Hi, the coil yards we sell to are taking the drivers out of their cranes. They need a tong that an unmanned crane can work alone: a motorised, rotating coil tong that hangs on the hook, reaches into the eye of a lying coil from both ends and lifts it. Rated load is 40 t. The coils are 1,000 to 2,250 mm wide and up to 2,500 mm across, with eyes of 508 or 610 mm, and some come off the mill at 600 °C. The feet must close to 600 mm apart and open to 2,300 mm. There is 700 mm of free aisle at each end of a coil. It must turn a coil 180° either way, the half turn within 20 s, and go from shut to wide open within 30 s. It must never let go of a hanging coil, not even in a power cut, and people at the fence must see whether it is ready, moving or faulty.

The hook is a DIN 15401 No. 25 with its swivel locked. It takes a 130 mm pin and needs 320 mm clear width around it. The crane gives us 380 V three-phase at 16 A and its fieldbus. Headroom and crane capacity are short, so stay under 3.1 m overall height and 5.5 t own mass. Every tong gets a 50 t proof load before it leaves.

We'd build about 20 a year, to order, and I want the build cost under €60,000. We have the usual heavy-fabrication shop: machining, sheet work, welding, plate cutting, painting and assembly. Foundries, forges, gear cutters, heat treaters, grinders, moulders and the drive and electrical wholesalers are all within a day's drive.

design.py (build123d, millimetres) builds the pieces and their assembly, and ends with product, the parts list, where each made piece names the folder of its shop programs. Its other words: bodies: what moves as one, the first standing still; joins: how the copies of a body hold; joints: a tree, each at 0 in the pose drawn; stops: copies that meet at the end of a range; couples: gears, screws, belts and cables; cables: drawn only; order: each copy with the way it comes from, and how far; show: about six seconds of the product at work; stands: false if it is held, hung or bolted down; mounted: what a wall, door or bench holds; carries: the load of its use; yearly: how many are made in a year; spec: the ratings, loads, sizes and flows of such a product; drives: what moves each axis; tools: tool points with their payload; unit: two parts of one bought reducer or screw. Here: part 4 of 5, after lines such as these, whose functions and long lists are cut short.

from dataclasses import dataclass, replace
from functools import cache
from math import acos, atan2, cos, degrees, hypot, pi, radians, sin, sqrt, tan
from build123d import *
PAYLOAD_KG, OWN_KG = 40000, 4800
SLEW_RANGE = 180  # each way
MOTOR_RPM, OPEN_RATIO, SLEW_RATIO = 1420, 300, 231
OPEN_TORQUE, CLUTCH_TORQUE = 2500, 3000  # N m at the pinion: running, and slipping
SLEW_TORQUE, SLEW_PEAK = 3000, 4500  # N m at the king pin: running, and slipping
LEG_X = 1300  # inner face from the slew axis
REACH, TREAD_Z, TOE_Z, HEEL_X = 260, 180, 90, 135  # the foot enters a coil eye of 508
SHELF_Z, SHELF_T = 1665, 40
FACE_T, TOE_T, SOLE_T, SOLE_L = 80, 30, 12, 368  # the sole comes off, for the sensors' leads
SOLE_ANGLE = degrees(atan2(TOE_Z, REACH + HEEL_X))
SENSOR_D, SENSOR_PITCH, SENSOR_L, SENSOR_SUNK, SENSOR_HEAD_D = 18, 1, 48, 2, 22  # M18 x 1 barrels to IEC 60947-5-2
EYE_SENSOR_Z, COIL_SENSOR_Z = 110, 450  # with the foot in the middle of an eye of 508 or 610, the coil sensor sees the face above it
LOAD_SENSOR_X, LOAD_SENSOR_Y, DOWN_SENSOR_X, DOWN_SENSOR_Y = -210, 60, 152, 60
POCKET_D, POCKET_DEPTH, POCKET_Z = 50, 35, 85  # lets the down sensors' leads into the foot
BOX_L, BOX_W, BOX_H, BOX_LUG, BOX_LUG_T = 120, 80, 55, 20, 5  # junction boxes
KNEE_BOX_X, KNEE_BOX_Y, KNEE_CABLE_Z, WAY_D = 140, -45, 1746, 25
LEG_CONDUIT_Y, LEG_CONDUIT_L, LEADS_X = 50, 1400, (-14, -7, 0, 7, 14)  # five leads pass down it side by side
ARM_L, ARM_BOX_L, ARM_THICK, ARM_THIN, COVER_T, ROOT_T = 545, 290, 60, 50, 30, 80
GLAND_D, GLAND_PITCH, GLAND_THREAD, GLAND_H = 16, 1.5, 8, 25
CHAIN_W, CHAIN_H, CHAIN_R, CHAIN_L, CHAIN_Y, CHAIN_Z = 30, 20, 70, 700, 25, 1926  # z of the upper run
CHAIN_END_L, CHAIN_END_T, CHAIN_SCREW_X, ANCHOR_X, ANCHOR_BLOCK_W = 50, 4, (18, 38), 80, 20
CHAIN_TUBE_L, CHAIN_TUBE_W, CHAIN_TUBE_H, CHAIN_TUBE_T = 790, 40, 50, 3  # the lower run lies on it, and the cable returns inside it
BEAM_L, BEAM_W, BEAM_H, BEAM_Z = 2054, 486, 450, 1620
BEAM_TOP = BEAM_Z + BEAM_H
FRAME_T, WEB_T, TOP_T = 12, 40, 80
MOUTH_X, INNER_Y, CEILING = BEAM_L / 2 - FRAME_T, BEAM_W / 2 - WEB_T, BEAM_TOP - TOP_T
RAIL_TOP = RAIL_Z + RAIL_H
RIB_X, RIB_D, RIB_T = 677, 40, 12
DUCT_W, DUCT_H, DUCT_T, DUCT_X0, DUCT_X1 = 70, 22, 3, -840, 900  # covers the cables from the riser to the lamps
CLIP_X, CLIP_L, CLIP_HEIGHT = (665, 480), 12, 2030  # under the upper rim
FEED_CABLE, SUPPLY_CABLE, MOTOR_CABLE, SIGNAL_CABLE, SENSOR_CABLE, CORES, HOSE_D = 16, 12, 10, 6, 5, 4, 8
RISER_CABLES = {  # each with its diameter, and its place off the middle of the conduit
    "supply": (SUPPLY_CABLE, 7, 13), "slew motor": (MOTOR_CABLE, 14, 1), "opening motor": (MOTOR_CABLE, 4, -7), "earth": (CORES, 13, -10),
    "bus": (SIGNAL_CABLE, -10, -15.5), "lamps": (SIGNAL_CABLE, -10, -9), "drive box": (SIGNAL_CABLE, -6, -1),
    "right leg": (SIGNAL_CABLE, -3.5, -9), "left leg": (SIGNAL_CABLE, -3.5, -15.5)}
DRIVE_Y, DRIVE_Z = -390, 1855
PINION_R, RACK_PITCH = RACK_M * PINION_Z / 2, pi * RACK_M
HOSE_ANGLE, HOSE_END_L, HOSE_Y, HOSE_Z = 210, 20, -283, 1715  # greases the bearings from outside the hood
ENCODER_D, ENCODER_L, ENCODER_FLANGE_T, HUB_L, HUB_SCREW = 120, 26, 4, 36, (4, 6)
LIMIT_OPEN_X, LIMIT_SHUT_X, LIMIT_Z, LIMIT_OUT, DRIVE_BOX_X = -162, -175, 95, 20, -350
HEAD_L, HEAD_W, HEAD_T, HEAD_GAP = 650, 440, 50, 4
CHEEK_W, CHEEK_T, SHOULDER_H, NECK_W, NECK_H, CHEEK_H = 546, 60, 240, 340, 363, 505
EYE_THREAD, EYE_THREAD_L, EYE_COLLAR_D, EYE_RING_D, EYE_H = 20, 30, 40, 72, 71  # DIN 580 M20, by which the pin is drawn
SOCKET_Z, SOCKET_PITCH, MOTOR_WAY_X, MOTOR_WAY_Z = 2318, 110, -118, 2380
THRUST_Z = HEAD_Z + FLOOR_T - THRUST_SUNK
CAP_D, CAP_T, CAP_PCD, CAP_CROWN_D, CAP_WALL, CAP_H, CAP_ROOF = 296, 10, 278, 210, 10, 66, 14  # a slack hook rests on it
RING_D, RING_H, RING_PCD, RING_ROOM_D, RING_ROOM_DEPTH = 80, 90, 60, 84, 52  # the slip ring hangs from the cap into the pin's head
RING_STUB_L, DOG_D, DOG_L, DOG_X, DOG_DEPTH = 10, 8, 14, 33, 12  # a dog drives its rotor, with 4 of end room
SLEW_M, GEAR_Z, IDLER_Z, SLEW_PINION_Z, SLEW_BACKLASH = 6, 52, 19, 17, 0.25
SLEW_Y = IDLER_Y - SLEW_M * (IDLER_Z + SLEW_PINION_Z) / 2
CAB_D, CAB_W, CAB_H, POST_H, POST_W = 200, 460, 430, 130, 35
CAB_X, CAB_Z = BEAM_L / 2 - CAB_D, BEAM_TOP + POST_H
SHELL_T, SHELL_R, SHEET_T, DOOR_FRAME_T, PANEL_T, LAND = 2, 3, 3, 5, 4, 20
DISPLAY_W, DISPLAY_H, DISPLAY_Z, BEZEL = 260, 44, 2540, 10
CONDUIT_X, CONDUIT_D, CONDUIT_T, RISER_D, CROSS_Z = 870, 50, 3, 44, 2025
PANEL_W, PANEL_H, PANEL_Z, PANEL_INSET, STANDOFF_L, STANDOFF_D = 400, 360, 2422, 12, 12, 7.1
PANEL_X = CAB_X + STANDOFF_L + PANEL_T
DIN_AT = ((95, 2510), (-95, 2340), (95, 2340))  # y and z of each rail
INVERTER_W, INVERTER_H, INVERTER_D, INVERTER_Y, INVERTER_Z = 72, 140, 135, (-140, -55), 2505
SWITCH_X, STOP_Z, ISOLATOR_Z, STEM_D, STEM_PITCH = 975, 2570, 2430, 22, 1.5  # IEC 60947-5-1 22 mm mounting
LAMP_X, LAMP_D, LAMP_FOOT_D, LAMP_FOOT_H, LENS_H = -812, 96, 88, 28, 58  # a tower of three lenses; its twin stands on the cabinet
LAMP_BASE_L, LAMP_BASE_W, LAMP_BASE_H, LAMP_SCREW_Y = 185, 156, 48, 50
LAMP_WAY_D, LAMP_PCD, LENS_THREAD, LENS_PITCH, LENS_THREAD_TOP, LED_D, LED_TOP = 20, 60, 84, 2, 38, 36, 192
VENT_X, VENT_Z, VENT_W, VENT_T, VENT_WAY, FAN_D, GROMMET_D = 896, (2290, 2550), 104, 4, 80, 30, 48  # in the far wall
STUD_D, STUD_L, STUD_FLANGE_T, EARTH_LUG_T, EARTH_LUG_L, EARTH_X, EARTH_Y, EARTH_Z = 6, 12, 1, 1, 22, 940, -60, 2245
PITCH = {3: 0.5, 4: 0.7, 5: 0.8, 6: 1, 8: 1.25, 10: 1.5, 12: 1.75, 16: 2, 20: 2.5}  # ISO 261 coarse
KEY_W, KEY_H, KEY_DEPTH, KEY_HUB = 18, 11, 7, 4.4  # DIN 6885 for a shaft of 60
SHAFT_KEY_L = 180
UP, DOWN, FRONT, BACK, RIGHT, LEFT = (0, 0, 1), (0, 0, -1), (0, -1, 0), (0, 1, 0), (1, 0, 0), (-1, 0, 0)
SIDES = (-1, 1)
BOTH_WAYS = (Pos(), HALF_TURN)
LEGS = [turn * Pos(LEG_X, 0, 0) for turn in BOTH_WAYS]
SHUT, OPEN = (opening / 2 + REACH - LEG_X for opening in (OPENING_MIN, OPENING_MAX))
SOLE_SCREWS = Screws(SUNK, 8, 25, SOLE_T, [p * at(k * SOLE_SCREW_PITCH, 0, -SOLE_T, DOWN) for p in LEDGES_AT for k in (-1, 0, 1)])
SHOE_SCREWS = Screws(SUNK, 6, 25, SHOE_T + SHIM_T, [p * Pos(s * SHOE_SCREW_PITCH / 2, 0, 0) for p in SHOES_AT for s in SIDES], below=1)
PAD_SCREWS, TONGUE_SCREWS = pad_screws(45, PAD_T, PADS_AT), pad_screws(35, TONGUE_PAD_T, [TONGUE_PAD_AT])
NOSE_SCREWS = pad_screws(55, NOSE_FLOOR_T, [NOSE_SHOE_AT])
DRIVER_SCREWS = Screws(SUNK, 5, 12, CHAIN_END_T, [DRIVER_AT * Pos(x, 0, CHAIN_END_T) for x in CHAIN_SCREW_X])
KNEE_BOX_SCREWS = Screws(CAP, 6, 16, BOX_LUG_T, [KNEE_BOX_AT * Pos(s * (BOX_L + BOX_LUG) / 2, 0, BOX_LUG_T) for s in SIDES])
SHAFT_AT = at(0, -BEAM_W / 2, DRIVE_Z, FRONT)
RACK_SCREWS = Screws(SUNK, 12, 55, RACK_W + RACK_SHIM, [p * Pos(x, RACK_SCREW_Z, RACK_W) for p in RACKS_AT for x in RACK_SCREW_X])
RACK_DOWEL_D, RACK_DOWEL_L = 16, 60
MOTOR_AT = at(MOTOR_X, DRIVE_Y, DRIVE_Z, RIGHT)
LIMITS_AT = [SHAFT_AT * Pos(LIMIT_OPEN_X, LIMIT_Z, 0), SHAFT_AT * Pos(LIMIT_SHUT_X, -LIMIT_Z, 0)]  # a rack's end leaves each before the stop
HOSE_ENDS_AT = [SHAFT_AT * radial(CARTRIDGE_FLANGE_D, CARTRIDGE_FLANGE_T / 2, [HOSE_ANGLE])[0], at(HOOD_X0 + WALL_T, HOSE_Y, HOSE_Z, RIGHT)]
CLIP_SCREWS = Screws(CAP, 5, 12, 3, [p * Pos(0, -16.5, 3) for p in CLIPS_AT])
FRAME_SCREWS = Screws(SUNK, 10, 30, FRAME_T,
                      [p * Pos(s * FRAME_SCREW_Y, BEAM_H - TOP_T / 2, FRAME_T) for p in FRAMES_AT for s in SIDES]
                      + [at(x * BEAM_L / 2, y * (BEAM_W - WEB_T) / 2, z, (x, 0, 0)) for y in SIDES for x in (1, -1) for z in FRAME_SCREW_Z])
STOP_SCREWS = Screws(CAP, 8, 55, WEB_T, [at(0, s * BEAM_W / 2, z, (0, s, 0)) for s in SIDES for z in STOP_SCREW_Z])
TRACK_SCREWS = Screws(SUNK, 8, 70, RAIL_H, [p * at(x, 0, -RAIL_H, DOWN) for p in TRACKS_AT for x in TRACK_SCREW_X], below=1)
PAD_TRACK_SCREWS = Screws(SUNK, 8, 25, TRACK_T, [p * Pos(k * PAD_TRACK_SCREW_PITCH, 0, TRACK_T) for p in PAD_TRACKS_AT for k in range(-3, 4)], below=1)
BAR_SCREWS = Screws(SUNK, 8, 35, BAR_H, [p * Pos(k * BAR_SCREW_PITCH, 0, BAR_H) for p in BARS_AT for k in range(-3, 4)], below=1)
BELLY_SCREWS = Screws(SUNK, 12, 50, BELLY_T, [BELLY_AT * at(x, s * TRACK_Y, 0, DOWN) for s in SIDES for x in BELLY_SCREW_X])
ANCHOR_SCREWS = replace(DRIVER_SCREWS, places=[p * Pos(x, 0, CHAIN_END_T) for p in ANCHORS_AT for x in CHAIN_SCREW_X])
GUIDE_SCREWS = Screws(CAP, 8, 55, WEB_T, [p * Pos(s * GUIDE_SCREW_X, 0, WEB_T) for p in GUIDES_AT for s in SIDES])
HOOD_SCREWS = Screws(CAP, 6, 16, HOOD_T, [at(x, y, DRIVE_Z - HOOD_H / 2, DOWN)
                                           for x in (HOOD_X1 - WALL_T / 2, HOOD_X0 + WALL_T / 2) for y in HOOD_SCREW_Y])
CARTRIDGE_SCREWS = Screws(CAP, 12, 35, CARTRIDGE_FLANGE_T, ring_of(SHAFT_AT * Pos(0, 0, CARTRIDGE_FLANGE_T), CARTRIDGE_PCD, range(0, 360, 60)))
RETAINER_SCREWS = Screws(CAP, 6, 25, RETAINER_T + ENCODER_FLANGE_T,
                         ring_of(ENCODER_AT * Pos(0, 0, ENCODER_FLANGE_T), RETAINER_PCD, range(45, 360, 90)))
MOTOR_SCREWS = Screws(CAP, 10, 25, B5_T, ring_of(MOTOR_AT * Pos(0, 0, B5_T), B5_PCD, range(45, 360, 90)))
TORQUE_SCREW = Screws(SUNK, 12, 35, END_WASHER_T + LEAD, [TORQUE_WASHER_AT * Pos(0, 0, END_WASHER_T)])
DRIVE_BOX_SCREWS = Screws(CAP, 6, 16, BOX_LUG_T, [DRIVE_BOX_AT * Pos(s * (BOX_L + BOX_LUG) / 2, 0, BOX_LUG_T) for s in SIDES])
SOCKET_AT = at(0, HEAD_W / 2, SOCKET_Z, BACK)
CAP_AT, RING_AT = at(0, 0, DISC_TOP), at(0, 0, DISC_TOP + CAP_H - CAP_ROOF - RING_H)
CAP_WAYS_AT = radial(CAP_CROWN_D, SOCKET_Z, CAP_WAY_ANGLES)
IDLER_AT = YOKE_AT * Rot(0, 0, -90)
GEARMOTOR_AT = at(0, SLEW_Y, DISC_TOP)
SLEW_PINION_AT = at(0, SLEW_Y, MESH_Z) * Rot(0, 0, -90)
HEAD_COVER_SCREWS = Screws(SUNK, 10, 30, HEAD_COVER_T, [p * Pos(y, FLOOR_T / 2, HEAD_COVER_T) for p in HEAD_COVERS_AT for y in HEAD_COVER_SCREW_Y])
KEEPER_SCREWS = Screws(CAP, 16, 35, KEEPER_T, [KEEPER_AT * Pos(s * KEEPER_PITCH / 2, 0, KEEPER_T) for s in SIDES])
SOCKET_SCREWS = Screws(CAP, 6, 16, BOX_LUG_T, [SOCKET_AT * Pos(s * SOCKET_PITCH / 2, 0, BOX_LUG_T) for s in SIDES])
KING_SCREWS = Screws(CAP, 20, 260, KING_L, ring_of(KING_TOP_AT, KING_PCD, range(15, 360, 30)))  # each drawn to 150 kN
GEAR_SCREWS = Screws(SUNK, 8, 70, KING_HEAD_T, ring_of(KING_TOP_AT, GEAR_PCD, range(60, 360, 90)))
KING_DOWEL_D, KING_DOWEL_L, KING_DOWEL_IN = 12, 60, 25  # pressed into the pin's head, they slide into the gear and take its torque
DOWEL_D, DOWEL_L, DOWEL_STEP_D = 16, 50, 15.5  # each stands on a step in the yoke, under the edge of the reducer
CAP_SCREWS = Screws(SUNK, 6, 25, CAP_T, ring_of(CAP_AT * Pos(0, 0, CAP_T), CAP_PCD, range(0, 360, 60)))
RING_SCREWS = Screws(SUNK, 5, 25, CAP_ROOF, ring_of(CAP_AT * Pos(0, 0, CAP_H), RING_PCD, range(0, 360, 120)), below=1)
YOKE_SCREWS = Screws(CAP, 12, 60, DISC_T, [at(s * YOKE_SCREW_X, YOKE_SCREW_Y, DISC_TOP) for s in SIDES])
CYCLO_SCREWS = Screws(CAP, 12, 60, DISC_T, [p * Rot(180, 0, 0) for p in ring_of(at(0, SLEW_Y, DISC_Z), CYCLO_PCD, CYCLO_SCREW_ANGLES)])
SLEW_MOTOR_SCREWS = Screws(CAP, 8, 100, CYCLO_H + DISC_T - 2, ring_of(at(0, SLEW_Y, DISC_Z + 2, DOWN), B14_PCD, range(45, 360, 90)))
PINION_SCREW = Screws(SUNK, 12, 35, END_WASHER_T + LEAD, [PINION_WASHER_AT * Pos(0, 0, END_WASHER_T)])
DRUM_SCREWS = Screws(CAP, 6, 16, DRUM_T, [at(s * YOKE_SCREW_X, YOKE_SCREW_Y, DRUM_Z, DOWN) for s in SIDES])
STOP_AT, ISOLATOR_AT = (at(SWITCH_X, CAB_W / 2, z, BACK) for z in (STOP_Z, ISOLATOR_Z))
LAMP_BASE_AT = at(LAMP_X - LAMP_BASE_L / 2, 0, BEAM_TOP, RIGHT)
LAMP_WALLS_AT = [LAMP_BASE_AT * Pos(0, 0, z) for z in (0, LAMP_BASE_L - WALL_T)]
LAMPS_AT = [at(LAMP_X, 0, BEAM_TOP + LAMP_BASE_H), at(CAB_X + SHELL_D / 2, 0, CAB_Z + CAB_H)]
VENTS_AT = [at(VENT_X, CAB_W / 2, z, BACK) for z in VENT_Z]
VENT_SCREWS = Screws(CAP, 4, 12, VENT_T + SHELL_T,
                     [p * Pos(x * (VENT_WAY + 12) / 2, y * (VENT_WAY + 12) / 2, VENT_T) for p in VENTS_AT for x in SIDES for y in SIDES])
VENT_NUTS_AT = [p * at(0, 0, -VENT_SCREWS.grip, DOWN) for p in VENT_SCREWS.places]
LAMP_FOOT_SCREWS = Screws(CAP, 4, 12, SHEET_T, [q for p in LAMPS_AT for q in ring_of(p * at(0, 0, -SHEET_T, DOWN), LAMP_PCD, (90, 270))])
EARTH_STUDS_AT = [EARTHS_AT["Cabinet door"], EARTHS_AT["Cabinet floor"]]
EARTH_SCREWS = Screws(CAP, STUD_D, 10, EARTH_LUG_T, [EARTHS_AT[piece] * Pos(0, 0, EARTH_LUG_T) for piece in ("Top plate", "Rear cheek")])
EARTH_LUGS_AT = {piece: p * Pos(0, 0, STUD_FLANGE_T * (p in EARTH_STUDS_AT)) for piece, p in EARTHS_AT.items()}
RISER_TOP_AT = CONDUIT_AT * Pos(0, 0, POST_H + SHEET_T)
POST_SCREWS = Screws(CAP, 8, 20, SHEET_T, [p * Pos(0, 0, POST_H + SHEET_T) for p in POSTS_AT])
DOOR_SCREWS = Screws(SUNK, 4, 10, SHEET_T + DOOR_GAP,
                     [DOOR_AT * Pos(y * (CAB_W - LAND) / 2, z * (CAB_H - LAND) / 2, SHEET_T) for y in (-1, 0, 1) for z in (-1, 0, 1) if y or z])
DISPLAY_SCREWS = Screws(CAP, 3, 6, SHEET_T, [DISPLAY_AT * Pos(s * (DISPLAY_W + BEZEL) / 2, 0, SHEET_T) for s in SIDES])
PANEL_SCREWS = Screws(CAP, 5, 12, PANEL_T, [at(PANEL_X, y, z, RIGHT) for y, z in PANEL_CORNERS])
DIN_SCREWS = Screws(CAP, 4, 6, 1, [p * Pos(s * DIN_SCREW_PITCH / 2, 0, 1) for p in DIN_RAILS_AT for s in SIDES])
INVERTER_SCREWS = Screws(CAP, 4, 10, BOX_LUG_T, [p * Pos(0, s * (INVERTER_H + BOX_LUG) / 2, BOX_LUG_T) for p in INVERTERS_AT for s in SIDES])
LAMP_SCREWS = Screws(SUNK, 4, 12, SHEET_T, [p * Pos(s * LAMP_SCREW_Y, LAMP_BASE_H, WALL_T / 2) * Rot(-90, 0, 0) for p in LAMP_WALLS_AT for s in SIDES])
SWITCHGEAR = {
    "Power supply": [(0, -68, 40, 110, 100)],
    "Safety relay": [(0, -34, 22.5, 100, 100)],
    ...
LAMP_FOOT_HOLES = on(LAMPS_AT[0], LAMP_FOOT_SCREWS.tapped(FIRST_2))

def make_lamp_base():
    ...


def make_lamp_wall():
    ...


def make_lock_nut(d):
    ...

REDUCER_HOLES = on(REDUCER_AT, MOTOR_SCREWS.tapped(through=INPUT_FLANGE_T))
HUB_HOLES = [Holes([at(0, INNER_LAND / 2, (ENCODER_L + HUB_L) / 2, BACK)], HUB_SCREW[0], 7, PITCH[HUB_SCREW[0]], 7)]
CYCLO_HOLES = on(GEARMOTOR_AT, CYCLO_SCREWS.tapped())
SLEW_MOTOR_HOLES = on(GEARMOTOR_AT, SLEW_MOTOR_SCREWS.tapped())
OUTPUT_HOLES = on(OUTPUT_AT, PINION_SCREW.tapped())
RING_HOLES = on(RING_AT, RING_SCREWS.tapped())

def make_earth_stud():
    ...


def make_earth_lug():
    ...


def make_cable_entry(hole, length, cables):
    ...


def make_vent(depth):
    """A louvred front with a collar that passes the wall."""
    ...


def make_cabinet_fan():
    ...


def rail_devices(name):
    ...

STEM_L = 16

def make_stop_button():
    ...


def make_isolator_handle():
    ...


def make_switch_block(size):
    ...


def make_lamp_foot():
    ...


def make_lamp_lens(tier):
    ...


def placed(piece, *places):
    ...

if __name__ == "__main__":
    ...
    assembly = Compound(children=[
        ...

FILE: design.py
        *INVERTER_SCREWS.copies(),  # Inverter screw
        *rail_devices("Power supply"),  # Power supply
        *rail_devices("Safety relay"),  # Safety relay
        *rail_devices("Remote IO"),  # Remote IO
        *rail_devices("Brake rectifier"),  # Brake rectifier
        *rail_devices("Motor breaker"),  # Motor breaker
        *rail_devices("Safety contactor"),  # Safety contactor
        *rail_devices("Terminal strip"),  # Terminal strip
        STOP_AT * make_stop_button(),  # Stop button-1
        STOP_AT * make_switch_block(32),  # Stop contacts-1
        ISOLATOR_AT * make_isolator_handle(),  # Isolator handle-1
        ISOLATOR_AT * make_switch_block(48),  # Isolator-1
        *placed(make_lamp_wall(), *LAMP_WALLS_AT),  # Lamp wall
        LAMP_BASE_AT * make_lamp_base(),  # Lamp base-1
        *LAMP_SCREWS.copies(),  # Lamp base screw
        *placed(make_lamp_foot(), *LAMPS_AT),  # Lamp foot
        *placed(make_lamp_lens(0), *LAMPS_AT),  # Green lamp
        *placed(make_lamp_lens(1), *LAMPS_AT),  # Yellow lamp
        *placed(make_lamp_lens(2), *LAMPS_AT),  # Red lamp
        *LAMP_FOOT_SCREWS.copies(),  # Lamp screw
        VENTS_AT[0] * make_vent(FAN_D),  # Inlet filter-1
        VENTS_AT[0] * make_cabinet_fan(),  # Cabinet fan-1
        VENTS_AT[1] * make_vent(FAN_D / 2),  # Outlet filter-1
        *VENT_SCREWS.copies(),  # Vent screw
        *placed(make_lock_nut(VENT_SCREWS.d), *VENT_NUTS_AT),  # Vent nut
        *placed(make_earth_stud(), *EARTH_STUDS_AT),  # Earth stud
        *placed(make_earth_lug(), *EARTH_LUGS_AT.values()),  # Earth lug
        *placed(make_lock_nut(STUD_D), *[p * Pos(0, 0, STUD_FLANGE_T + EARTH_LUG_T) for p in EARTH_STUDS_AT]),  # Earth nut
        *EARTH_SCREWS.copies(),  # Earth screw
        RISER_TOP_AT * make_cable_entry(GROMMET_D, SHEET_T, RISER_CABLES.values()),  # Cabinet grommet-1
    ])

# ================================================================ product
YELLOW, DARK, GREY, SLATE, TEAL = "#f7b500 paint", "#4c4c4e paint", "#7d7b80 paint", "#4a5e60 paint", "#0e5c62 paint"
S355, S235, CRMO, BRONZE, DC01 = "structural steel S355", "mild steel S235", "alloy steel 42CrMo4", "phosphor bronze", "steel DC01"
WEAR = "wear steel 450 HB"


def made(material, finish, *names):
    return {name: {"folder": name.lower().replace(" ", "_"), "material": material, "finish": finish} for name in names}


def unit(name, material, **parts):
    """The parts of one bought unit: each with its grams, its finish and, if it has any, its threads."""
    return {part.replace("_", " "): {"bought": name, "material": material, "grams": grams, "finish": finish, **({"threads": threads[0]} if threads else {})}
            for part, (grams, finish, *threads) in parts.items()}


def thread(male, d, pitch, z0, z1):
    return [{"male": male, "d": d, "pitch": pitch, "from": [0, 0, z0], "to": [0, 0, z1]}]


def tapped(patterns):
    return [{"male": False, "d": h.d, "pitch": h.pitch, "from": spot(p), "to": spot(p, z=-h.thread)} for h in patterns for p in h.places]


def spot(place, x=0, y=0, z=0):
    return [round(v, 3) for v in (place * Pos(x, y, z)).position]


def copies(name, first=1, last=None):
    """Copies first to last; with one number, that many from the first on."""
    return [f"{name}-{k}" for k in (range(first, last + 1) if last else range(1, first + 1))]


def one(*names):
    return [f"{name}-1" for name in names]


SENSOR_THREAD = thread(True, SENSOR_D, SENSOR_PITCH, -2 * SENSOR_SUNK, -SENSOR_SUNK - SENSOR_L)
STEM_THREAD = thread(True, STEM_D, STEM_PITCH, 0, -STEM_L)
BLOCK_THREAD = thread(False, STEM_D, STEM_PITCH, -SHELL_T, -SHELL_T - STEM_L)
LENS_OUTSIDE, LENS_INSIDE = (thread(male, LENS_THREAD, LENS_PITCH, LAMP_FOOT_H, LENS_THREAD_TOP) for male in (True, False))
LAMP_FOOT = (180, "white plastic", tapped(LAMP_FOOT_HOLES) + LENS_OUTSIDE)
NIPPLE = (8, "zinc steel", thread(True, 10, 1, 0, -6))
SCREWS = {  # class 10.9; all outside the cabinet are set with threadlocker
    "Head cover screw": HEAD_COVER_SCREWS, "Keeper screw": KEEPER_SCREWS, "Socket screw": SOCKET_SCREWS, "Cap screw": CAP_SCREWS,
    "Slip ring screw": RING_SCREWS, "Yoke screw": YOKE_SCREWS, "Gearmotor screw": CYCLO_SCREWS, "End screw": PINION_SCREW,
    "Slew motor screw": SLEW_MOTOR_SCREWS, "Drum screw": DRUM_SCREWS, "King pin screw": KING_SCREWS, "Gear screw": GEAR_SCREWS, "Frame screw": FRAME_SCREWS,
    "Stop screw": STOP_SCREWS, "Guide screw": GUIDE_SCREWS, "Hood screw": HOOD_SCREWS, "Cartridge screw": CARTRIDGE_SCREWS,
    "Retainer screw": RETAINER_SCREWS, "Torque screw": TORQUE_SCREW, "Motor screw": MOTOR_SCREWS, "Knee box screw": KNEE_BOX_SCREWS,
    "Drive box screw": DRIVE_BOX_SCREWS, "Shoe screw": SHOE_SCREWS, "Pad screw": PAD_SCREWS, "Rack screw": RACK_SCREWS,
    "Post screw": POST_SCREWS, "Door screw": DOOR_SCREWS, "Display screw": DISPLAY_SCREWS, "Panel screw": PANEL_SCREWS,
    "DIN rail screw": DIN_SCREWS, "Inverter screw": INVERTER_SCREWS, "Lamp base screw": LAMP_SCREWS,
    "Lamp screw": LAMP_FOOT_SCREWS, "Vent screw": VENT_SCREWS, "Clip screw": CLIP_SCREWS, "Guide bar screw": BAR_SCREWS, "Tongue screw": TONGUE_SCREWS,
    "Earth screw": EARTH_SCREWS, "Nose screw": NOSE_SCREWS, "Track screw": TRACK_SCREWS, "Pad track screw": PAD_TRACK_SCREWS, "Belly screw": BELLY_SCREWS,
    "Anchor screw": ANCHOR_SCREWS, "Driver screw": DRIVER_SCREWS, "Sole screw": SOLE_SCREWS,
}
PAINTED_OVER = {"Head cover screw": YELLOW, "Frame screw": YELLOW, "Cap screw": YELLOW, "Hood screw": YELLOW, "Door screw": SLATE,
                "Lamp base screw": GREY, "Motor screw": TEAL, "Display screw": "blackened steel"}
PIECES = {
    **made(S355, YELLOW, "Head floor", "Head front", "Head rear", "Bail disc", "Front cheek", "Rear cheek", "Head cover", "Keeper", "Head cap",
           "Top plate", "Front web", "Rear web", "Rail", "Rim strip", "Rim post", "Rib", "End frame", "Motor wall", "End wall", "Torque post", "Belly plate",
           "Anchor block", "Leg side", "Leg face", "Leg web", "Shelf", "Heel", "Tread", "Toe", "Sole", "Sole ledge"),
    **made(S355, DARK, "Thin arm side", "Thick arm side", "Tongue", "Root plate", "Diaphragm", "Arm cover", "Lug"),
    **made(S355, "blackened steel", "Stop block", "Idler yoke", "Cartridge", "Bearing retainer", "Bearing spacer", "End washer", "Rack shim",
           "Guide bar"),
    **made(DC01, "blackened steel", "Shoe shim", "Pad shim", "Tongue shim"),
    **made(WEAR, "steel", "Shoe track", "Pad track"),
    **made(S235, YELLOW, "Hood", "Cable duct", "Leg conduit"),
    **made(S235, DARK, "Chain tube"),
    **made(S235, GREY, "Drum shell", "Drum lid", "Drum bottom", "Lamp base", "Lamp wall"),
    **made(S235, SLATE, "Cabinet post", "Conduit"),
    **made(DC01, SLATE, "Cabinet floor", "Cabinet shell", "Cabinet roof", "Door frame", "Cabinet door"),
    **made("galvanised steel DX51D", "zinc steel", "Mounting panel"),
    **made("foam", "black rubber", "Door gasket"),
    **made(CRMO, "zinc steel", "Hook pin"),  # all 42CrMo4 is bought quenched and tempered
    **made(CRMO, "steel", "King pin", "Slew gear", "Idler", "Slew pinion", "Idler pin", "Pinion shaft", "Rack"),
    **made(BRONZE, "bronze", "Lower bush", "Upper bush", "Idler bush", "Shoe", "Top pad", "Tongue pad", "Nose shoe",
           "Rack guide"),  # CuAl10Ni5Fe4 at the maker's
    **{name: {**screws.bought, **({"finish": PAINTED_OVER[name]} if name in PAINTED_OVER else {})} for name, screws in SCREWS.items()},
    **unit(f"hardened dowel pin ISO 8734 {DOWEL_D} x {DOWEL_L}", "steel", Yoke_dowel=(78, "steel")),
    **unit(f"hardened dowel pin ISO 8734 {KING_DOWEL_D} x {KING_DOWEL_L}", "steel", King_pin_dowel=(53, "steel")),
    **unit(f"hardened dowel pin ISO 8734 {RACK_DOWEL_D} x {RACK_DOWEL_L}", "steel", Rack_dowel=(94, "steel")),
    **unit(f"lifting eye bolt DIN 580 M{EYE_THREAD}", "steel", Eye_bolt=(450, "zinc steel", thread(True, EYE_THREAD, PITCH[EYE_THREAD], 0, -EYE_THREAD_L))),
    "Vent nut": {"bought": f"ISO10511 M{VENT_SCREWS.d}"},
    "Earth nut": {"bought": f"ISO10511 M{STUD_D}"},
    "Arm gland": {"bought": f"GLAND M{GLAND_D}"},
    **unit("earth weld stud M6 x 12", "steel", Earth_stud=(3, "copper", thread(True, STUD_D, PITCH[STUD_D], STUD_FLANGE_T, STUD_FLANGE_T + STUD_L))),
    **unit("earth ring terminal M6, 4 mm2", "copper", Earth_lug=(3, "tin")),
    **unit("spacer ring 4.5 x 8 x 2", "steel", Door_spacer=(0.5, "zinc steel")),
    "Standoff": {"bought": f"STANDOFF M{PANEL_SCREWS.d}x{STANDOFF_L}"},
    **unit(f"parallel key DIN 6885 A {KEY_W} x {KEY_H} x {SHAFT_KEY_L}", "steel", Shaft_key=(275, "steel")),
    **unit("parallel key DIN 6885 A 8 x 7 x 40", "steel", Motor_key=(17, "steel")),
    **unit("circlip DIN 471 65 x 2.5", "spring steel", Circlip=(20, "blackened steel")),
    **unit("grease nipple DIN 71412 A M10 x 1", "steel", Grease_nipple=NIPPLE, Tongue_nipple=NIPPLE),
    **unit("screw end M10 x 1 for a grease hose of 8", "steel", Hose_end=(14, "zinc steel", thread(True, 10, 1, 0, -5))),
    **unit("cylindrical roller bearing NJ 213, 65 x 120 x 23, C0 118 kN", "steel", Bearing_inner=(490, "steel"), Bearing_outer=(560, "steel")),
    **unit("cylindrical roller thrust bearing 81234, 170 x 240 x 55, C0 1960 kN", "steel", Thrust_race=(5400, "steel"), Thrust_washer=(2700, "steel")),
    **unit("V-ring seal V-240 L, FKM", "rubber FKM", Thrust_seal=(40, "black rubber")),
    **unit("V-ring seal V-220 L, FKM", "rubber FKM", Bush_seal=(37, "black rubber")),
    **unit("brake motor IEC 90 B14, 380 V 1.1 kW 1420 rpm, spring-applied brake 5 N m", "steel",
           Slew_motor=(17000, TEAL, tapped(SLEW_MOTOR_HOLES)), Slew_rotor=(5000, "steel")),
    **unit("cycloidal reducer 231:1, 1100 N m, 1700 N m peak, input IEC 90 B14 with slip clutch set to 7.8 N m, output splined 8 x 42 x 48", "steel",
           Slew_reducer=(11000, GREY, tapped(CYCLO_HOLES)), Slew_eccentric=(450, "steel"), Slew_output=(1900, "steel", tapped(OUTPUT_HOLES)),
           Slew_clutch=(850, "blackened steel")),
    **unit("brake motor IEC 90 B5, 380 V 2.2 kW S3 40 % 1420 rpm, spring-applied brake 20 N m", "steel",
           Opening_motor=(19000, TEAL), Opening_rotor=(6500, "steel"), Opening_brake=(4000, "#8f8d92 paint")),
    **unit("helical-worm reducer 300:1, 2500 N m, with torque arm and slip clutch set to 3000 N m, hollow shaft 60, input IEC 90 B5", "cast iron",
           Opening_reducer=(78000, TEAL, tapped(REDUCER_HOLES)), Reducer_worm=(1100, "steel"), Reducer_sleeve=(5400, "steel"),
           Slip_clutch=(7500, "blackened steel")),
    **unit("multiturn absolute encoder 24 V, hollow shaft 65", "aluminium", Encoder=(550, "black paint"), Encoder_hub=(380, "steel", tapped(HUB_HOLES))),
    "Hub screw": {"bought": f"ISO4026 M{HUB_SCREW[0]}x{HUB_SCREW[1]}"},
    **unit("slip ring, 12 ways 500 V 16 A and fieldbus, with absolute encoder", "aluminium",
           Slip_ring=(800, "aluminium", tapped(RING_HOLES)), Slip_ring_rotor=(600, "steel")),
    **unit("heavy-duty connector socket 16 B, 500 V 16 A, keyed", "aluminium", Power_socket=(350, "grey paint")),
    **unit("inductive limit switch M18 x 1, flush, fully threaded, range 8 mm, 24 V", "stainless steel",
           Limit_switch=(80, "stainless steel", thread(True, SENSOR_D, SENSOR_PITCH, 0, -WEB_T))),
    **unit("passive through-beam sensor head M18 x 1, on an armoured glass-fibre lead, both for 450 C", "stainless steel", Eye_sensor=(70, "stainless steel", SENSOR_THREAD)),
    **unit("passive optical distance sensor head M18 x 1, 300 mm, on an armoured glass-fibre lead, both for 450 C", "stainless steel", Coil_sensor=(70, "stainless steel", SENSOR_THREAD)),
    **unit("passive optical distance sensor head M18 x 1, 100 mm, on an armoured glass-fibre lead, both for 450 C", "stainless steel", Load_sensor=(70, "stainless steel", SENSOR_THREAD)),
    **unit("passive optical distance sensor head M18 x 1, 500 mm, on an armoured glass-fibre lead, both for 450 C", "stainless steel", Down_sensor=(70, "stainless steel", SENSOR_THREAD)),
    **unit("sensor amplifier box, 5 keyed fibre ports and a keyed M12 port, 24 V", "aluminium", Knee_box=(650, "grey paint")),
    **unit("sensor junction box, 4 keyed M12 ports, 24 V", "aluminium", Drive_box=(550, "grey paint")),
    **unit("frequency inverter 380 V 2.2 kW, 5.5 A, 8.3 A peak, with its own fan, current limit and brake output", "plastic", Inverter=(1400, "dark grey plastic")),
    **unit("top-hat rail EN 60715 35 x 7.5 x 180", "steel", DIN_rail=(60, "zinc steel")),
    **unit("power supply 380 V to 24 V 5 A, rail clip", "plastic", Power_supply=(550, "light grey plastic")),
    **unit("safety relay 24 V, two channels, rail clip", "plastic", Safety_relay=(200, "yellow plastic")),
    **unit("fieldbus remote I/O 24 V, 16 inputs, 8 outputs, 2 encoder inputs, rail clip", "plastic", Remote_IO=(300, "light grey plastic")),
    **unit("brake rectifier with relay 380 V 1 A, rail clip", "plastic", Brake_rectifier=(100, "black plastic")),
    **unit("motor circuit breaker 380 V 16 A, 3 poles, rail clip", "plastic", Motor_breaker=(320, "light grey plastic")),
    **unit("safety contactor 380 V 18 A, coil 24 V, rail clip", "plastic", Safety_contactor=(400, "dark grey plastic")),
    **unit("terminal strip, 32 plug-in terminals 2.5 mm2 with earth, rail clip", "plastic", Terminal_strip=(400, "grey plastic")),
    **unit("emergency stop button, mushroom 40, 22 mm stem", "plastic", Stop_button=(50, "red plastic", STEM_THREAD)),
    **unit("contact block, 2 normally closed, 24 V 3 A", "plastic", Stop_contacts=(40, "black plastic", BLOCK_THREAD)),
    **unit("lockable rotary handle, 22 mm stem", "plastic", Isolator_handle=(60, "red plastic", STEM_THREAD)),
    **unit("isolator switch 380 V 20 A, 3 poles", "plastic", Isolator=(150, "black plastic", BLOCK_THREAD)),
    **unit("LED panel display 24 V 5 W", "plastic", Display=(400, "black plastic"), Display_screen=(30, "#dcdce0 plastic")),
    **unit("LED signal tower 24 V, green, yellow and red, 3 W each", "PC", Lamp_foot=LAMP_FOOT, Green_lamp=(80, "#25c52b plastic", LENS_INSIDE),
           Yellow_lamp=(80, "#d4cf35 plastic"), Red_lamp=(80, "#c8262c plastic")),
    **unit("filter fan 24 V 3 W, 40 m3/h, cut-out 80 x 80", "plastic", Inlet_filter=(90, "dark grey plastic"), Cabinet_fan=(110, "black plastic")),
    **unit("outlet filter, cut-out 80 x 80", "plastic", Outlet_filter=(70, "dark grey plastic")),
    **unit("cable grommet for a hole of 25, cable 10", "rubber", Cheek_grommet=(8, "black rubber")),
    **unit("cable grommet for a hole of 25, cable 10", "rubber", Cap_grommet=(8, "black rubber")),
    **unit("cable grommet for a hole of 25, cable 16", "rubber", Feed_grommet=(6, "black rubber")),
    **unit("cable grommet for a hole of 32, bore 28", "rubber", Duct_grommet=(3, "black rubber")),
    **unit("cable grommet for a hole of 25, bore 20", "rubber", Web_grommet=(4, "black rubber")),
    **unit("split cable entry grommet with strain relief, for a hole of 48 and nine cables", "rubber", Cabinet_grommet=(12, "black rubber")),
    **unit("split cable entry grommet with strain relief, for a hole of 44 and five cables", "rubber", Shelf_grommet=(28, "black rubber")),
    **unit("fixed end with strain relief, for an energy chain 30 x 20, R70", "PA6-GF30", Chain_anchor=(20, "black plastic")),
    **unit("moving end with strain relief, for an energy chain 30 x 20, R70", "PA6-GF30", Chain_driver=(20, "black plastic")),
    **unit("cable clamp for two cables, screw M5", "steel", Cable_clip=(17, "zinc steel")),
}

PER_LEG = {"Leg side": 2, "Leg face": 1, "Leg web": 1, "Shelf": 1, "Heel": 1, "Tread": 1, "Toe": 1, "Sole": 1, "Sole ledge": 2, "Sole screw": 6,
           "Leg conduit": 1, "Shelf grommet": 1, "Thin arm side": 1, "Thick arm side": 1, "Tongue": 1, "Root plate": 1, "Diaphragm": 1, "Arm cover": 1,
           "Lug": 2, "Shoe": 2, "Shoe shim": 2, "Shoe screw": 4, "Top pad": 2, "Pad shim": 2, "Pad screw": 4,
           "Tongue pad": 1, "Tongue shim": 2, "Tongue screw": 2, "Tongue nipple": 1, "Nose shoe": 1, "Nose screw": 2,
           "Chain tube": 1, "Chain driver": 1, "Driver screw": 2, "Arm gland": 1,
           "Rack": 1, "Rack shim": 1, "Rack screw": 2, "Rack dowel": 1, "Eye sensor": 1, "Coil sensor": 1, "Load sensor": 1, "Down sensor": 2,
           "Knee box": 1, "Knee box screw": 2}


def of_leg(k, name):
    return copies(name, k * PER_LEG[name] + 1, (k + 1) * PER_LEG[name])


def screws(*names):
    return [copy for name in names for copy in copies(name, len(SCREWS[name].places))]


def pairs(how, first, *others):
    return [[first, other, how] for other in others]


def put(what, way=None, travel=60, **more):
    return {"put": [what] if isinstance(what, str) else what, **({"from": list(way), "travel": travel} if way else {}), **more}


def earthing(k, way):
    return [put(f"Earth lug-{k}", way, 20), put(f"Earth nut-{k}" if k <= 2 else f"Earth screw-{k - 2}", way, 20)]


def leg_joins(k):
    face, web, shelf, heel, tread, toe, conduit, thin, thick, tongue, root, diaphragm, cover, tube = (
        of_leg(k, name)[0] for name in ("Leg face", "Leg web", "Shelf", "Heel", "Tread", "Toe", "Leg conduit", "Thin arm side", "Thick arm side",
                                        "Tongue", "Root plate", "Diaphragm", "Arm cover", "Chain tube"))
    sides, ledges, lugs = (of_leg(k, name) for name in ("Leg side", "Sole ledge", "Lug"))
    return [  # full penetration at knee, foot and lugs, whose bevels are not drawn
        *[join for side, ledge in zip(sides, ledges) for join in pairs("weld", side, face, web, shelf, heel, tread, toe, ledge)],
        *pairs("weld", tread, face, toe), *pairs("weld", web, heel, shelf, conduit), *pairs("weld", shelf, conduit),
        *pairs("weld", thick, tongue, root, cover, lugs[1], sides[1]), *pairs("weld", thin, root, diaphragm, cover, lugs[0], sides[0]),
        *pairs("weld", tongue, root, diaphragm, tube), *pairs("weld", root, shelf, cover),
        *pairs("press", of_leg(k, "Rack dowel")[0], (thin, thick)[k]), *pairs("press", of_leg(k, "Shelf grommet")[0], shelf),
    ]


def leg_steps(k):
    """One leg with its arm, built aside. Each sensor is screwed in with its lead free, which is then fed up the conduit through the open sole."""
    def step(name, way=None, travel=60, which=slice(None)):
        return put(of_leg(k, name)[which], way and (way[0] * (1 - 2 * k), way[1] * (1 - 2 * k), way[2]), travel)

    first, second, rack_side = slice(0, 1), slice(1, 2), (FRONT, BACK)[k]
    return [
        {"group": f"arm {k + 1}", "steps": [
            step("Thick arm side"), *[step(name, FRONT) for name in ("Tongue", "Root plate", "Chain tube", "Diaphragm", "Thin arm side")],
            step("Arm cover", UP), step("Lug", FRONT, which=first), step("Lug", BACK, which=second)]},
        {"group": f"leg {k + 1}", "steps": [
            step("Leg side", which=second), *[step(name, FRONT) for name in ("Tread", "Leg face", "Toe", "Heel", "Leg web", "Shelf")],
            step("Leg conduit", FRONT, 200), step("Leg side", FRONT, which=first), step("Sole ledge", DOWN), put(f"@arm {k + 1}", (2 * k - 1, 0, 0)),
            *[step(name, DOWN) for name in ("Shoe shim", "Shoe", "Shoe screw")],
            step("Tongue shim", DOWN, which=second), step("Nose shoe", DOWN), step("Nose screw", DOWN), step("Tongue shim", UP, which=first),
            *[step(name, UP) for name in ("Tongue pad", "Tongue screw", "Pad shim", "Top pad", "Pad screw", "Chain driver", "Driver screw")],
            step("Tongue nipple", LEFT), step("Arm gland", RIGHT, 30),
            step("Rack dowel", rack_side), step("Rack shim", rack_side), step("Rack", rack_side),
            step("Rack screw", rack_side, 70), step("Eye sensor", LEFT), step("Coil sensor", LEFT), step("Load sensor", UP), step("Down sensor", DOWN),
            step("Shelf grommet", UP), step("Knee box", UP, 300), step("Knee box screw", UP), step("Sole", DOWN), step("Sole screw", spot(Rot(0, SOLE_ANGLE, 0), z=-1))]},
        put(f"@leg {k + 1}", (1 - 2 * k, 0, 0), 1350),
    ]


DEVICES = [copy for name, places in SWITCHGEAR.items() for copy in copies(name, len(places))]
DEVICE_RAILS = [f"DIN rail-{rail + 1}" for places in SWITCHGEAR.values() for rail, *_ in places]
LAMPS = [[f"{name}-{k}" for name in ("Lamp foot", "Green lamp", "Yellow lamp", "Red lamp")] for k in (1, 2)]  # on the beam, and on the cabinet
LEG_SPEED = MOTOR_RPM / OPEN_RATIO / 60 * 2 * pi * PINION_R
SLEW_SPEED = MOTOR_RPM / SLEW_RATIO * SLEW_PINION_Z / GEAR_Z * 6

# Supply rails. 380 V 3~, fused at 16 A on the crane: power socket > slip ring > terminals > isolator > breaker > two safety contactors in series > inverters.
# 24 V 5 A: from the power supply, behind the breaker, to safety relay, remote I/O, display, lamps, encoders and sensors.
# Opening motor (5.1 A, 8.3 A peak) and its brake: inverter 1 and rectifier 1, by one cable of 7 x 1.5 mm2 under the rim.
# Slew motor (2.7 A, limited to 3.2 A) and its brake: inverter 2 and rectifier 2, by one cable of 7 x 1.5 mm2 through the slip ring.
# Its clutch slips at 1,530 N m on the reducer's output, which is the peak at the king pin; the slew encoder sits behind the clutch.
# Slew encoder and crane fieldbus: remote I/O, by the bus cable from the slip ring.
# Opening encoder and two limit switches: remote I/O, by way of the drive box. Five sensors in each leg: remote I/O, by knee box and energy chain.
# The crane's controller slows the legs to a creep when the coil sensors find the coil's faces near, or at either limit switch, and creeps up to coil or
# stops. It hoists only while both load sensors see the coil, the coil sensors measure it 1,000 wide or more, and coil sensors or encoder show the legs
# closed on it or to their stops. It opens the legs only while neither load sensor sees the coil and the crane's load cell shows an empty tong.
# The empty tong may rise without the hoisting conditions, but unless they hold it stops once the load cell shows more than its own weight.
# Two lamp towers and the display: outputs of the remote I/O. Stop button: safety relay, which drops both contactors, so that both brakes close.
# The cabinet's filter fan: 24 V, from the terminals. Each motor's fan sits on its shaft.
# Earth: socket > lug on the head, and slip ring > terminals > lugs on door, cabinet and beam; motors and legs by a core of their cables.
def run(body, d, *corners):
    """Points of a cable that is laid straight from corner to corner, and bent round each."""
    corners = [Vector(c) for c in corners]
    ways = [(b - a).normalized() for a, b in zip(corners, corners[1:])]
    points = [(corners[0], ways[0])]
    for corner, come, go in zip(corners[1:], ways, ways[1:]):
        back = 3.3 * d * tan(radians(come.get_angle(go)) / 2)
        points += [(corner - come * back, come), (corner + go * back, go)]
    return [[body, [round(v, 2) for v in p], [round(v, 4) for v in way]] for p, way in [*points, (corners[-1], ways[-1])]]


def cable(d, *stretches):
    return {"d": d, "finish": "black rubber", "through": [point for body, *corners in stretches for point in run(body, d, *corners)]}


def riser(name, y, z, *corners):
    """A cable from the terminal at y down through the conduit to z, and on by corners; None in a corner keeps the coordinate before."""
    d, dx, dy = RISER_CABLES[name]
    points = [(TERMINAL_X, y, TERMINAL_LOW), (TERMINAL_X, y, TERMINAL_LOW - 25), (CONDUIT_X + dx, dy, CAB_Z + 30), (CONDUIT_X + dx, dy, z)]
    for corner in corners:
        points.append(tuple(old if new is None else new for old, new in zip(points[-1], corner)))
    return d, ("beam", *points)


def leg_cables(k):
    body, leg, turn = ("right leg", "left leg")[k], LEGS[k], BOTH_WAYS[k]
    face, low, leads_z = SENSOR_SUNK + SENSOR_L, CHAIN_Z - 2 * CHAIN_R, SHELF_Z - LEG_CONDUIT_L - 15
    fixed_x, moving_x = ANCHOR_X + CHAIN_END_L, LEG_X - ROOT_T - CHAIN_TUBE_L + CHAIN_END_L
    bend_x, back_x = (CHAIN_L - pi * CHAIN_R + fixed_x + moving_x) / 2, -ROOT_T - CHAIN_TUBE_L - 25

    def laid(*corners):
        return body, *[spot(leg, *c) for c in corners]

    def down(dx, *corners):
        x = KNEE_BOX_X + dx
        fibre = cable(SENSOR_CABLE, laid((x + 2 * dx, KNEE_BOX_Y + BOX_W / 2, KNEE_CABLE_Z), (x, LEG_CONDUIT_Y, KNEE_CABLE_Z), (x, LEG_CONDUIT_Y, leads_z), *corners))
        return {**fibre, "finish": "stainless steel"}

    def by_foot(y, z):
        return ((FACE_T + HEEL_X) / 2, y, TREAD_Z), ((FACE_T + HEEL_X) / 2, y, z)

    chain = [[on_body, spot(turn, x, CHAIN_Y, z), spot(turn, *way)] for on_body, x, z, way in (
        ("beam", fixed_x, CHAIN_Z, RIGHT), (body, bend_x, CHAIN_Z, RIGHT), (body, bend_x + CHAIN_R, CHAIN_Z - CHAIN_R, DOWN),
        (body, bend_x, low, LEFT), (body, moving_x, low, LEFT))]
    to_chain = cable(*riser(body, LEG_TERMINALS[k], LOW_LANE, (DROP_X, None, None), (None, None, CHAIN_Z),
                            spot(turn, ANCHOR_X - 35, CHAIN_Y, CHAIN_Z), spot(turn, ANCHOR_X + CHAIN_END_T, CHAIN_Y, CHAIN_Z)))
    from_chain = run(body, SIGNAL_CABLE, *laid(
        (back_x + 25 + CHAIN_END_T, CHAIN_Y, low), (back_x, CHAIN_Y, low), (back_x, CHAIN_Y, KNEE_CABLE_Z), (GLAND_H + 15, CHAIN_Y, KNEE_CABLE_Z),
        (GLAND_H + 35, -20, KNEE_CABLE_Z), (KNEE_BOX_X - BOX_L / 2, -20, KNEE_CABLE_Z))[1:])
    return [
        {"d": CHAIN_H, "finish": "black plastic", "through": chain},  # the energy chain's 35 links, whose bend rolls at half the leg's speed
        {**to_chain, "through": to_chain["through"] + chain + from_chain},
        down(LEADS_X[0], (FACE_T + 20, 20, TREAD_Z + 20), (FACE_T + 20, 0, COIL_SENSOR_Z), (face, 0, COIL_SENSOR_Z)),
        down(LEADS_X[1], *by_foot(0, EYE_SENSOR_Z), (face - REACH, 0, EYE_SENSOR_Z)),
        down(LEADS_X[2], *by_foot(40, EYE_SENSOR_Z), (LOAD_SENSOR_X, LOAD_SENSOR_Y, EYE_SENSOR_Z), (LOAD_SENSOR_X, LOAD_SENSOR_Y, TREAD_Z - face)),
        *[down(dx, *by_foot(s * DOWN_SENSOR_Y, POCKET_Z), (DOWN_SENSOR_X, s * DOWN_SENSOR_Y, POCKET_Z), (DOWN_SENSOR_X, s * DOWN_SENSOR_Y, face))
          for dx, s in zip(LEADS_X[3:], SIDES)],
    ]


def port(name, k=0, side=1, dy=0):
    """y and z of a terminal on top of a device in the cabinet (side 1), or under it."""
    if name == "Inverter":
        return INVERTER_Y[k] + dy, INVERTER_Z + side * INVERTER_H / 2
    rail, y, _, height, _ = SWITCHGEAR[name][k]
    return DIN_AT[rail][0] + y + dy, DIN_AT[rail][1] + side * height / 2


def wire(d, depth, z, start, end):
    """A bundle of cores between two devices, depth in front of the panel, with its run at height z."""
    x = PANEL_X + depth
    return cable(d, ("beam", (x, *start), (x, start[0], z), (x, end[0], z), (x, *end)))


def earth(piece, body, *corners):
    """The earth wire that ends in the lug on a piece."""
    return {**cable(CORES, (body, *corners, spot(EARTH_LUGS_AT[piece], EARTH_LUG_L, z=3))), "finish": "green plastic"}


TERMINAL_X, TERMINAL_LOW = PANEL_X + 24, port("Terminal strip", side=-1)[1]
LOW_LANE, HIGH_LANE, POWER_LANE = (CEILING - DUCT_H + DUCT_T + z for z in (3.5, 10, 7))
LEG_TERMINALS, DROP_X, STUB_Z = (75, 85), -8, spot(RING_AT, z=-RING_STUB_L)[2]

WEB_Y, LAMP_Z = -BEAM_W / 2, BEAM_TOP + LAMP_BASE_H - STEM_L
SWITCH_Y, MID_Z, TOP_Z, LOW_Z = CAB_W / 2 - SHELL_T - 40, 2410, 2590, 2270
CABLES = [
    cable(FEED_CABLE, ("head", spot(SOCKET_AT), (0, RING_D / 2, SOCKET_Z))),
    cable(MOTOR_CABLE, ("head", spot(CAP_WAYS_AT[1], z=(RING_D - CAP_CROWN_D) / 2), spot(CAP_WAYS_AT[1], z=35), (MOTOR_WAY_X, MOTOR_WAY_X, MOTOR_WAY_Z),
                        (MOTOR_WAY_X, SLEW_Y + 75, MOTOR_WAY_Z))),
    cable(*riser("supply", 45, POWER_LANE, (-10, None, None), (None, None, STUB_Z))),
    cable(*riser("slew motor", 30, POWER_LANE, (-10, None, None), (None, None, STUB_Z))),
    cable(*riser("bus", 55, HIGH_LANE, (5, None, None), (None, None, STUB_Z))),
    cable(*riser("lamps", 65, HIGH_LANE, (LAMP_X + 60, None, None), (LAMP_X, 0, None), (None, None, LAMP_Z))),
    cable(CORES, ("beam", (PANEL_X + 56, *port("Remote IO", dy=20)), (PANEL_X + 56, port("Remote IO", dy=20)[0], TOP_Z),
                  (spot(LAMPS_AT[1])[0], 0, TOP_Z), spot(LAMPS_AT[1], z=-STEM_L))),
    cable(*riser("opening motor", 18, CROSS_Z, (None, WEB_Y - 40, None), (RIB_X + 120, None, None), (RIB_X + 40, WEB_Y - 16, CLIP_HEIGHT + 5),
                 (440, None, None), (None, None, DRIVE_Z + 85), (None, DRIVE_Y + 52, None))),
    cable(*riser("drive box", 95, CROSS_Z, (None, WEB_Y - 24, None), (RIB_X + 120, None, None), (RIB_X + 40, WEB_Y - 6, CLIP_HEIGHT - 1),
                 (DRIVE_BOX_X, None, None), (None, WEB_Y - 20, DRIVE_Z + BOX_W / 2))),
    cable(SENSOR_CABLE, ("beam", *[spot(SHAFT_AT, *corner) for corner in (
        (-ENCODER_D / 2, 0, 62), (-100, 0, 62), (-150, 62, 62), (-240, 62, 62), (-262, 28, 42), (DRIVE_BOX_X + BOX_L / 2, 28, 42))])),
    cable(HOSE_D, ("beam", spot(HOSE_ENDS_AT[0], z=HOSE_END_L), spot(HOSE_ENDS_AT[0], z=2 * HOSE_END_L), (-160, HOSE_Y, HOSE_Z),
                   spot(HOSE_ENDS_AT[1], z=HOSE_END_L))),  # the grease hose
    *[cable(SENSOR_CABLE, ("beam", (x, y - LIMIT_OUT, z), (x, WEB_Y - 44, z), (DRIVE_BOX_X + 30, WEB_Y - 44, z),
                           (DRIVE_BOX_X + 30, WEB_Y - 44, DRIVE_Z + s * BOX_W / 2))) for s, (x, y, z) in zip((1, -1), map(spot, LIMITS_AT))],
    *leg_cables(0), *leg_cables(1),
    cable(SIGNAL_CABLE, ("beam", (TERMINAL_X, *port("Terminal strip", dy=45)), (TERMINAL_X, 140, ISOLATOR_Z), (SWITCH_X - 10, 140, ISOLATOR_Z),
                         (SWITCH_X - 10, SWITCH_Y, ISOLATOR_Z))),
    cable(SIGNAL_CABLE, ("beam", (SWITCH_X + 10, SWITCH_Y, MID_Z + 5), (SWITCH_X + 10, port("Motor breaker")[0], MID_Z + 5),
                         (PANEL_X + 50, port("Motor breaker")[0], MID_Z + 5), (PANEL_X + 50, *port("Motor breaker")))),
    wire(SIGNAL_CABLE, 40, LOW_Z, port("Motor breaker", side=-1), port("Safety contactor", 0, -1)),
    wire(SIGNAL_CABLE, 60, MID_Z, port("Safety contactor", 0), port("Safety contactor", 1)),
    wire(SIGNAL_CABLE, 48, MID_Z - 3, port("Safety contactor", 1, dy=-10), port("Inverter", 0, -1)),
    wire(SIGNAL_CABLE, 66, MID_Z - 3, port("Safety contactor", 1, dy=-15), port("Inverter", 1, -1, 20)),
    wire(SIGNAL_CABLE, 12, MID_Z, port("Inverter", 0, -1, 25), port("Terminal strip", dy=-77)),
    wire(SIGNAL_CABLE, 19, MID_Z, port("Inverter", 1, -1), port("Terminal strip", dy=-65)),
    wire(CORES, 26, MID_Z + 8, port("Inverter", 0, -1), port("Brake rectifier", 1)),
    wire(CORES, 31, MID_Z + 8, port("Inverter", 1, -1), port("Brake rectifier", 0, -1)),
    wire(CORES, 26, MID_Z - 12, port("Brake rectifier", 1, dy=6), port("Terminal strip", dy=-50)),
    wire(CORES, 14, MID_Z, port("Brake rectifier", 0, -1), port("Terminal strip", dy=20)),
    wire(CORES, 54, MID_Z + 14, port("Motor breaker", dy=-12), port("Power supply", side=-1)),
    wire(CORES, 20, TOP_Z - 8, port("Power supply"), port("Safety relay")),
    wire(CORES, 30, TOP_Z - 8, port("Power supply"), port("Remote IO")),
    *[wire(CORES, 36 + 5 * k, MID_Z + 14, port("Safety relay", side=-1), port("Safety contactor", k, dy=12)) for k in (0, 1)],
    wire(SIGNAL_CABLE, 26, MID_Z, port("Remote IO", side=-1, dy=15), port("Terminal strip", dy=-20)),
    *[wire(CORES, 44 + 8 * k, TOP_Z + 8, port("Remote IO", dy=-15), port("Inverter", k)) for k in (0, 1)],
    cable(CORES, ("beam", (SWITCH_X, SWITCH_Y, STOP_Z + 10), (SWITCH_X, port("Safety relay")[0], STOP_Z + 10),
                  (PANEL_X + 70, port("Safety relay")[0], STOP_Z + 10), (PANEL_X + 70, *port("Safety relay")))),
    cable(CORES, ("beam", (TERMINAL_X, *port("Terminal strip", side=-1, dy=65)), (TERMINAL_X, port("Terminal strip", dy=65)[0], VENT_Z[0]),
                  (VENT_X, port("Terminal strip", dy=65)[0], VENT_Z[0]), (VENT_X, CAB_W / 2 - FAN_D, VENT_Z[0]))),
    cable(CORES, ("beam", (PANEL_X + 75, 100, DIN_AT[0][1]), (PANEL_X + 105, 100, DIN_AT[0][1]), (PANEL_X + 125, 100, DISPLAY_Z), (CAB_X + CAB_D - 30, 100, DISPLAY_Z))),
    earth("Cabinet door", "beam", (TERMINAL_X, 120, TERMINAL_LOW), (TERMINAL_X, 120, EARTH_Z), (CAB_X + CAB_D - SHEET_T - 4, 120, EARTH_Z)),
    earth("Cabinet floor", "beam", (TERMINAL_X, 110, TERMINAL_LOW), (TERMINAL_X, 110, CAB_Z + SHEET_T + 4), (EARTH_X, 110, CAB_Z + SHEET_T + 4)),
    earth("Top plate", *riser("earth", 12, CEILING - 3)[1]),
    earth("Rear cheek", "head", (-10, HEAD_W / 2, SOCKET_Z), (-10, HEAD_W / 2 - CHEEK_T - 15, SOCKET_Z)),
]

product = {
    "name": "Rotating coil tong for an unmanned crane, 40 t",
    "yearly": 20,
    "pieces": PIECES,
    "bodies": {
        "head": one("Head floor", "Head front", "Head rear", "Bail disc", "Front cheek", "Rear cheek", "Hook pin"),
        "beam": [
            *one("Top plate", "Front web", "Rear web", "Rib", "King pin", "Slew gear", "Thrust washer", "Thrust seal", "Slip ring rotor", "Belly plate",
                 "Motor wall", "End wall", "Hood", "Cartridge", "Bearing retainer", "Encoder", "Opening reducer", "Opening motor", "Opening brake", "Drive box",
                 "Conduit", "Cabinet floor", "Cabinet shell", "Cabinet roof", "Door frame", "Door gasket", "Cabinet door", "Display", "Display screen",
                 "Mounting panel", "Stop button", "Stop contacts", "Isolator handle", "Isolator", "Lamp base",
                 "Inlet filter", "Cabinet fan", "Outlet filter", "Cabinet grommet", "Web grommet", "Torque post", "Cable duct", "Duct grommet"),
            *[copy for name in ("Rail", "Rim strip", "Rim post", "Pad track", "End frame", "Stop block", "Rack guide", "Hose end",
                                "Bearing outer", "Limit switch", "Cable clip", "Inverter", "Lamp wall", "Guide bar", "Anchor block", "Chain anchor",
                                "Earth stud", "Earth nut") for copy in copies(name, 2)],
            *copies("Earth lug", 3), "Earth screw-1", *copies("Door spacer", 8), *copies("Vent nut", 8), *copies("King pin dowel", 4), *copies("Shoe track", 4),
            *copies("Cabinet post", 4), *copies("Standoff", 4), *copies("DIN rail", 3), *copies("Grease nipple", 5, 11), "End washer-3", *DEVICES, *LAMPS[0], *LAMPS[1],
            *screws("King pin screw", "Gear screw", "Frame screw", "Stop screw", "Guide screw", "Hood screw", "Cartridge screw", "Retainer screw",
                    "Motor screw", "Drive box screw", "Post screw", "Door screw", "Display screw", "Panel screw", "DIN rail screw", "Inverter screw",
                    "Lamp base screw", "Lamp screw", "Vent screw", "Clip screw", "Guide bar screw", "Torque screw",
                    "Track screw", "Pad track screw", "Belly screw", "Anchor screw")],
        "right leg": [copy for name in PER_LEG for copy in of_leg(0, name)],
        "left leg": [copy for name in PER_LEG for copy in of_leg(1, name)],
        "pinion": [*one("Pinion shaft", "Bearing spacer", "Circlip", "Encoder hub", "Hub screw", "Reducer sleeve", "Slip clutch", "Shaft key"),
                   *copies("Bearing inner", 2), "End washer-2", "End screw-2"],
        "opening rotor": one("Opening rotor", "Motor key", "Reducer worm"),
        "idler": one("Idler", "Idler bush"),
        "slew pinion": one("Slew output", "Slew pinion", "End washer", "End screw"),
        "slew rotor": [*one("Slew rotor", "Slew clutch", "Slew eccentric"), "Motor key-2"],
    },
    # MAG welds, preheated to 120 C from 40 thick and stress-relieved. Those of the head, the cheeks among them, and of the rails are welded through
    # from K bevels and tested by ultrasound; at the cheeks' outer faces and on the rails they are ground flush. The bevels are not drawn
    "joins": [
        *pairs("weld", "Head floor-1", "Head front-1", "Head rear-1"),
        *pairs("weld", "Bail disc-1", "Head front-1", "Head rear-1", "Front cheek-1", "Rear cheek-1"),
        *pairs("weld", "Drum shell-1", "Drum bottom-1", "Drum lid-1"),
        *pairs("weld", "Top plate-1", "Front web-1", "Rear web-1", "Cable duct-1", *copies("Cabinet post", 4), "Conduit-1", *copies("Lamp wall", 2)),
        *pairs("weld", "Front web-1", "Rail-1", *copies("Rim strip", 2), *copies("Rim post", 2), "Rib-1", "Motor wall-1", "End wall-1",
               "Torque post-1"),
        *pairs("weld", "Cable duct-1", *copies("Anchor block", 2)),
        *pairs("weld", "Rear web-1", "Rail-2"),
        *[join for strip in copies("Rim strip", 2) for join in pairs("weld", strip, *copies("Rim post", 2))],
        *pairs("weld", "Cabinet shell-1", "Cabinet floor-1", "Cabinet roof-1", "Door frame-1"),
        *pairs("weld", "Earth stud-1", "Cabinet door-1"), *pairs("weld", "Earth stud-2", "Cabinet floor-1"),  # stud welds
        *leg_joins(0), *leg_joins(1),
        *pairs("press", "Lower bush-1", "Head floor-1"), *pairs("press", "Upper bush-1", "Bail disc-1"), *pairs("press", "Idler bush-1", "Idler-1"),
        *pairs("press", "Idler pin-1", "Idler yoke-1"), *pairs("press", "King pin-1", *copies("King pin dowel", 4)),
        *pairs("press", "Bail disc-1", *copies("Yoke dowel", 2)), *pairs("press", "Pinion shaft-1", *copies("Bearing inner", 2)),
        *pairs("press", "Cabinet shell-1", *copies("Standoff", 4)),
        *pairs("press", "Cheek grommet-1", "Front cheek-1"), *pairs("press", "Web grommet-1", "Front web-1"),
        *pairs("press", "Head cap-1", "Feed grommet-1", "Cap grommet-1"), *pairs("press", "Duct grommet-1", "Cable duct-1"),
        *pairs("press", "Thrust seal-1", "Thrust washer-1"), *pairs("press", "Bush seal-1", "Lower bush-1"),
        *pairs("press", "Cabinet grommet-1", "Cabinet floor-1"),  # grommets and V-rings are fitted by hand and hold by their spring
        *pairs("snap", "Circlip-1", "Pinion shaft-1"),
        *[[device, rail, "snap"] for device, rail in zip(DEVICES, DEVICE_RAILS)],
    ],
    "joints": [
        {"name": "slew", "type": "hinge", "on": "head", "moves": "beam", "at": [0, 0, THRUST_Z], "axis": UP, "range": [-SLEW_RANGE, SLEW_RANGE]},
        {"name": "opening", "type": "slide", "on": "beam", "moves": "right leg", "at": [LEG_X - ARM_L, 0, RAIL_TOP], "axis": RIGHT, "range": [SHUT, OPEN]},
        {"name": "left leg", "type": "slide", "on": "beam", "moves": "left leg", "at": [ARM_L - LEG_X, 0, RAIL_TOP], "axis": LEFT, "range": [SHUT, OPEN]},
        {"name": "pinion", "type": "hinge", "on": "beam", "moves": "pinion", "at": spot(SHAFT_AT), "axis": BACK},
        {"name": "opening rotor", "type": "hinge", "on": "beam", "moves": "opening rotor", "at": spot(MOTOR_AT), "axis": RIGHT},
        {"name": "idler", "type": "hinge", "on": "head", "moves": "idler", "at": spot(IDLER_AT), "axis": UP},
        {"name": "slew pinion", "type": "hinge", "on": "head", "moves": "slew pinion", "at": spot(SLEW_PINION_AT), "axis": UP},
        {"name": "slew rotor", "type": "hinge", "on": "head", "moves": "slew rotor", "at": spot(GEARMOTOR_AT), "axis": UP},
    ],
    "couples": [
        {"follows": "pinion", "drive": "opening", "ratio": degrees(1 / PINION_R), "between": ["Pinion shaft-1", "Rack-1"]},
        {"follows": "left leg", "drive": "pinion", "ratio": radians(PINION_R), "between": ["Rack-2", "Pinion shaft-1"]},
        {"follows": "opening rotor", "drive": "pinion", "ratio": OPEN_RATIO, "between": ["Reducer worm-1", "Reducer sleeve-1"], "unit": True},
        {"follows": "idler", "drive": "slew", "ratio": -GEAR_Z / IDLER_Z, "between": ["Idler-1", "Slew gear-1"]},
        {"follows": "slew pinion", "drive": "idler", "ratio": -IDLER_Z / SLEW_PINION_Z, "between": ["Slew pinion-1", "Idler-1"]},
        {"follows": "slew rotor", "drive": "slew pinion", "ratio": -SLEW_RATIO, "between": ["Slew eccentric-1", "Slew output-1"], "unit": True},
    ],
    "stops": [
        {"joint": "opening", "at": SHUT, "between": ["Lug-1", "Stop block-1"]}, {"joint": "opening", "at": OPEN, "between": ["Lug-1", "End frame-1"]},
    ],
    "drives": [
        {"joint": "slew", "by": ["Slew motor-1", "Slew rotor-1"], "rated": SLEW_TORQUE, "peak": SLEW_PEAK, "speed": round(SLEW_SPEED), "brake": True},
        {"joint": "opening", "by": ["Opening motor-1", "Opening rotor-1"], "rated": round(1000 * OPEN_TORQUE / PINION_R),  # for both legs together
         "peak": round(1000 * CLUTCH_TORQUE / PINION_R), "speed": round(LEG_SPEED), "brake": True},
    ],
    "tools": [{"on": f"Tread-{k + 1}", "at": spot(leg, -REACH / 2, 0, TREAD_Z), "payload_kg": PAYLOAD_KG / 2} for k, leg in enumerate(LEGS)],
    "carries": [{"on": copies("Tread", 2), "newtons": round(9.81 * PAYLOAD_KG)}],
    "stands": False,
    "mounted": ["Hook pin-1"],  # it lies in a crane hook whose swivel is locked, and may swing there
    "cables": CABLES,
    "order": [
        put("Top plate-1"), put("Cable duct-1", DOWN), put(copies("Anchor block", 2), DOWN),
        put("Front web-1", FRONT), put("Rear web-1", BACK), put(copies("Rail", 2), DOWN),
        put(copies("Rim strip", 2), FRONT), put([*copies("Rim post", 2), "Rib-1", "Motor wall-1", "End wall-1", "Torque post-1"], FRONT, 100),
        put([*copies("Cabinet post", 4), "Conduit-1", *copies("Lamp wall", 2)], UP),
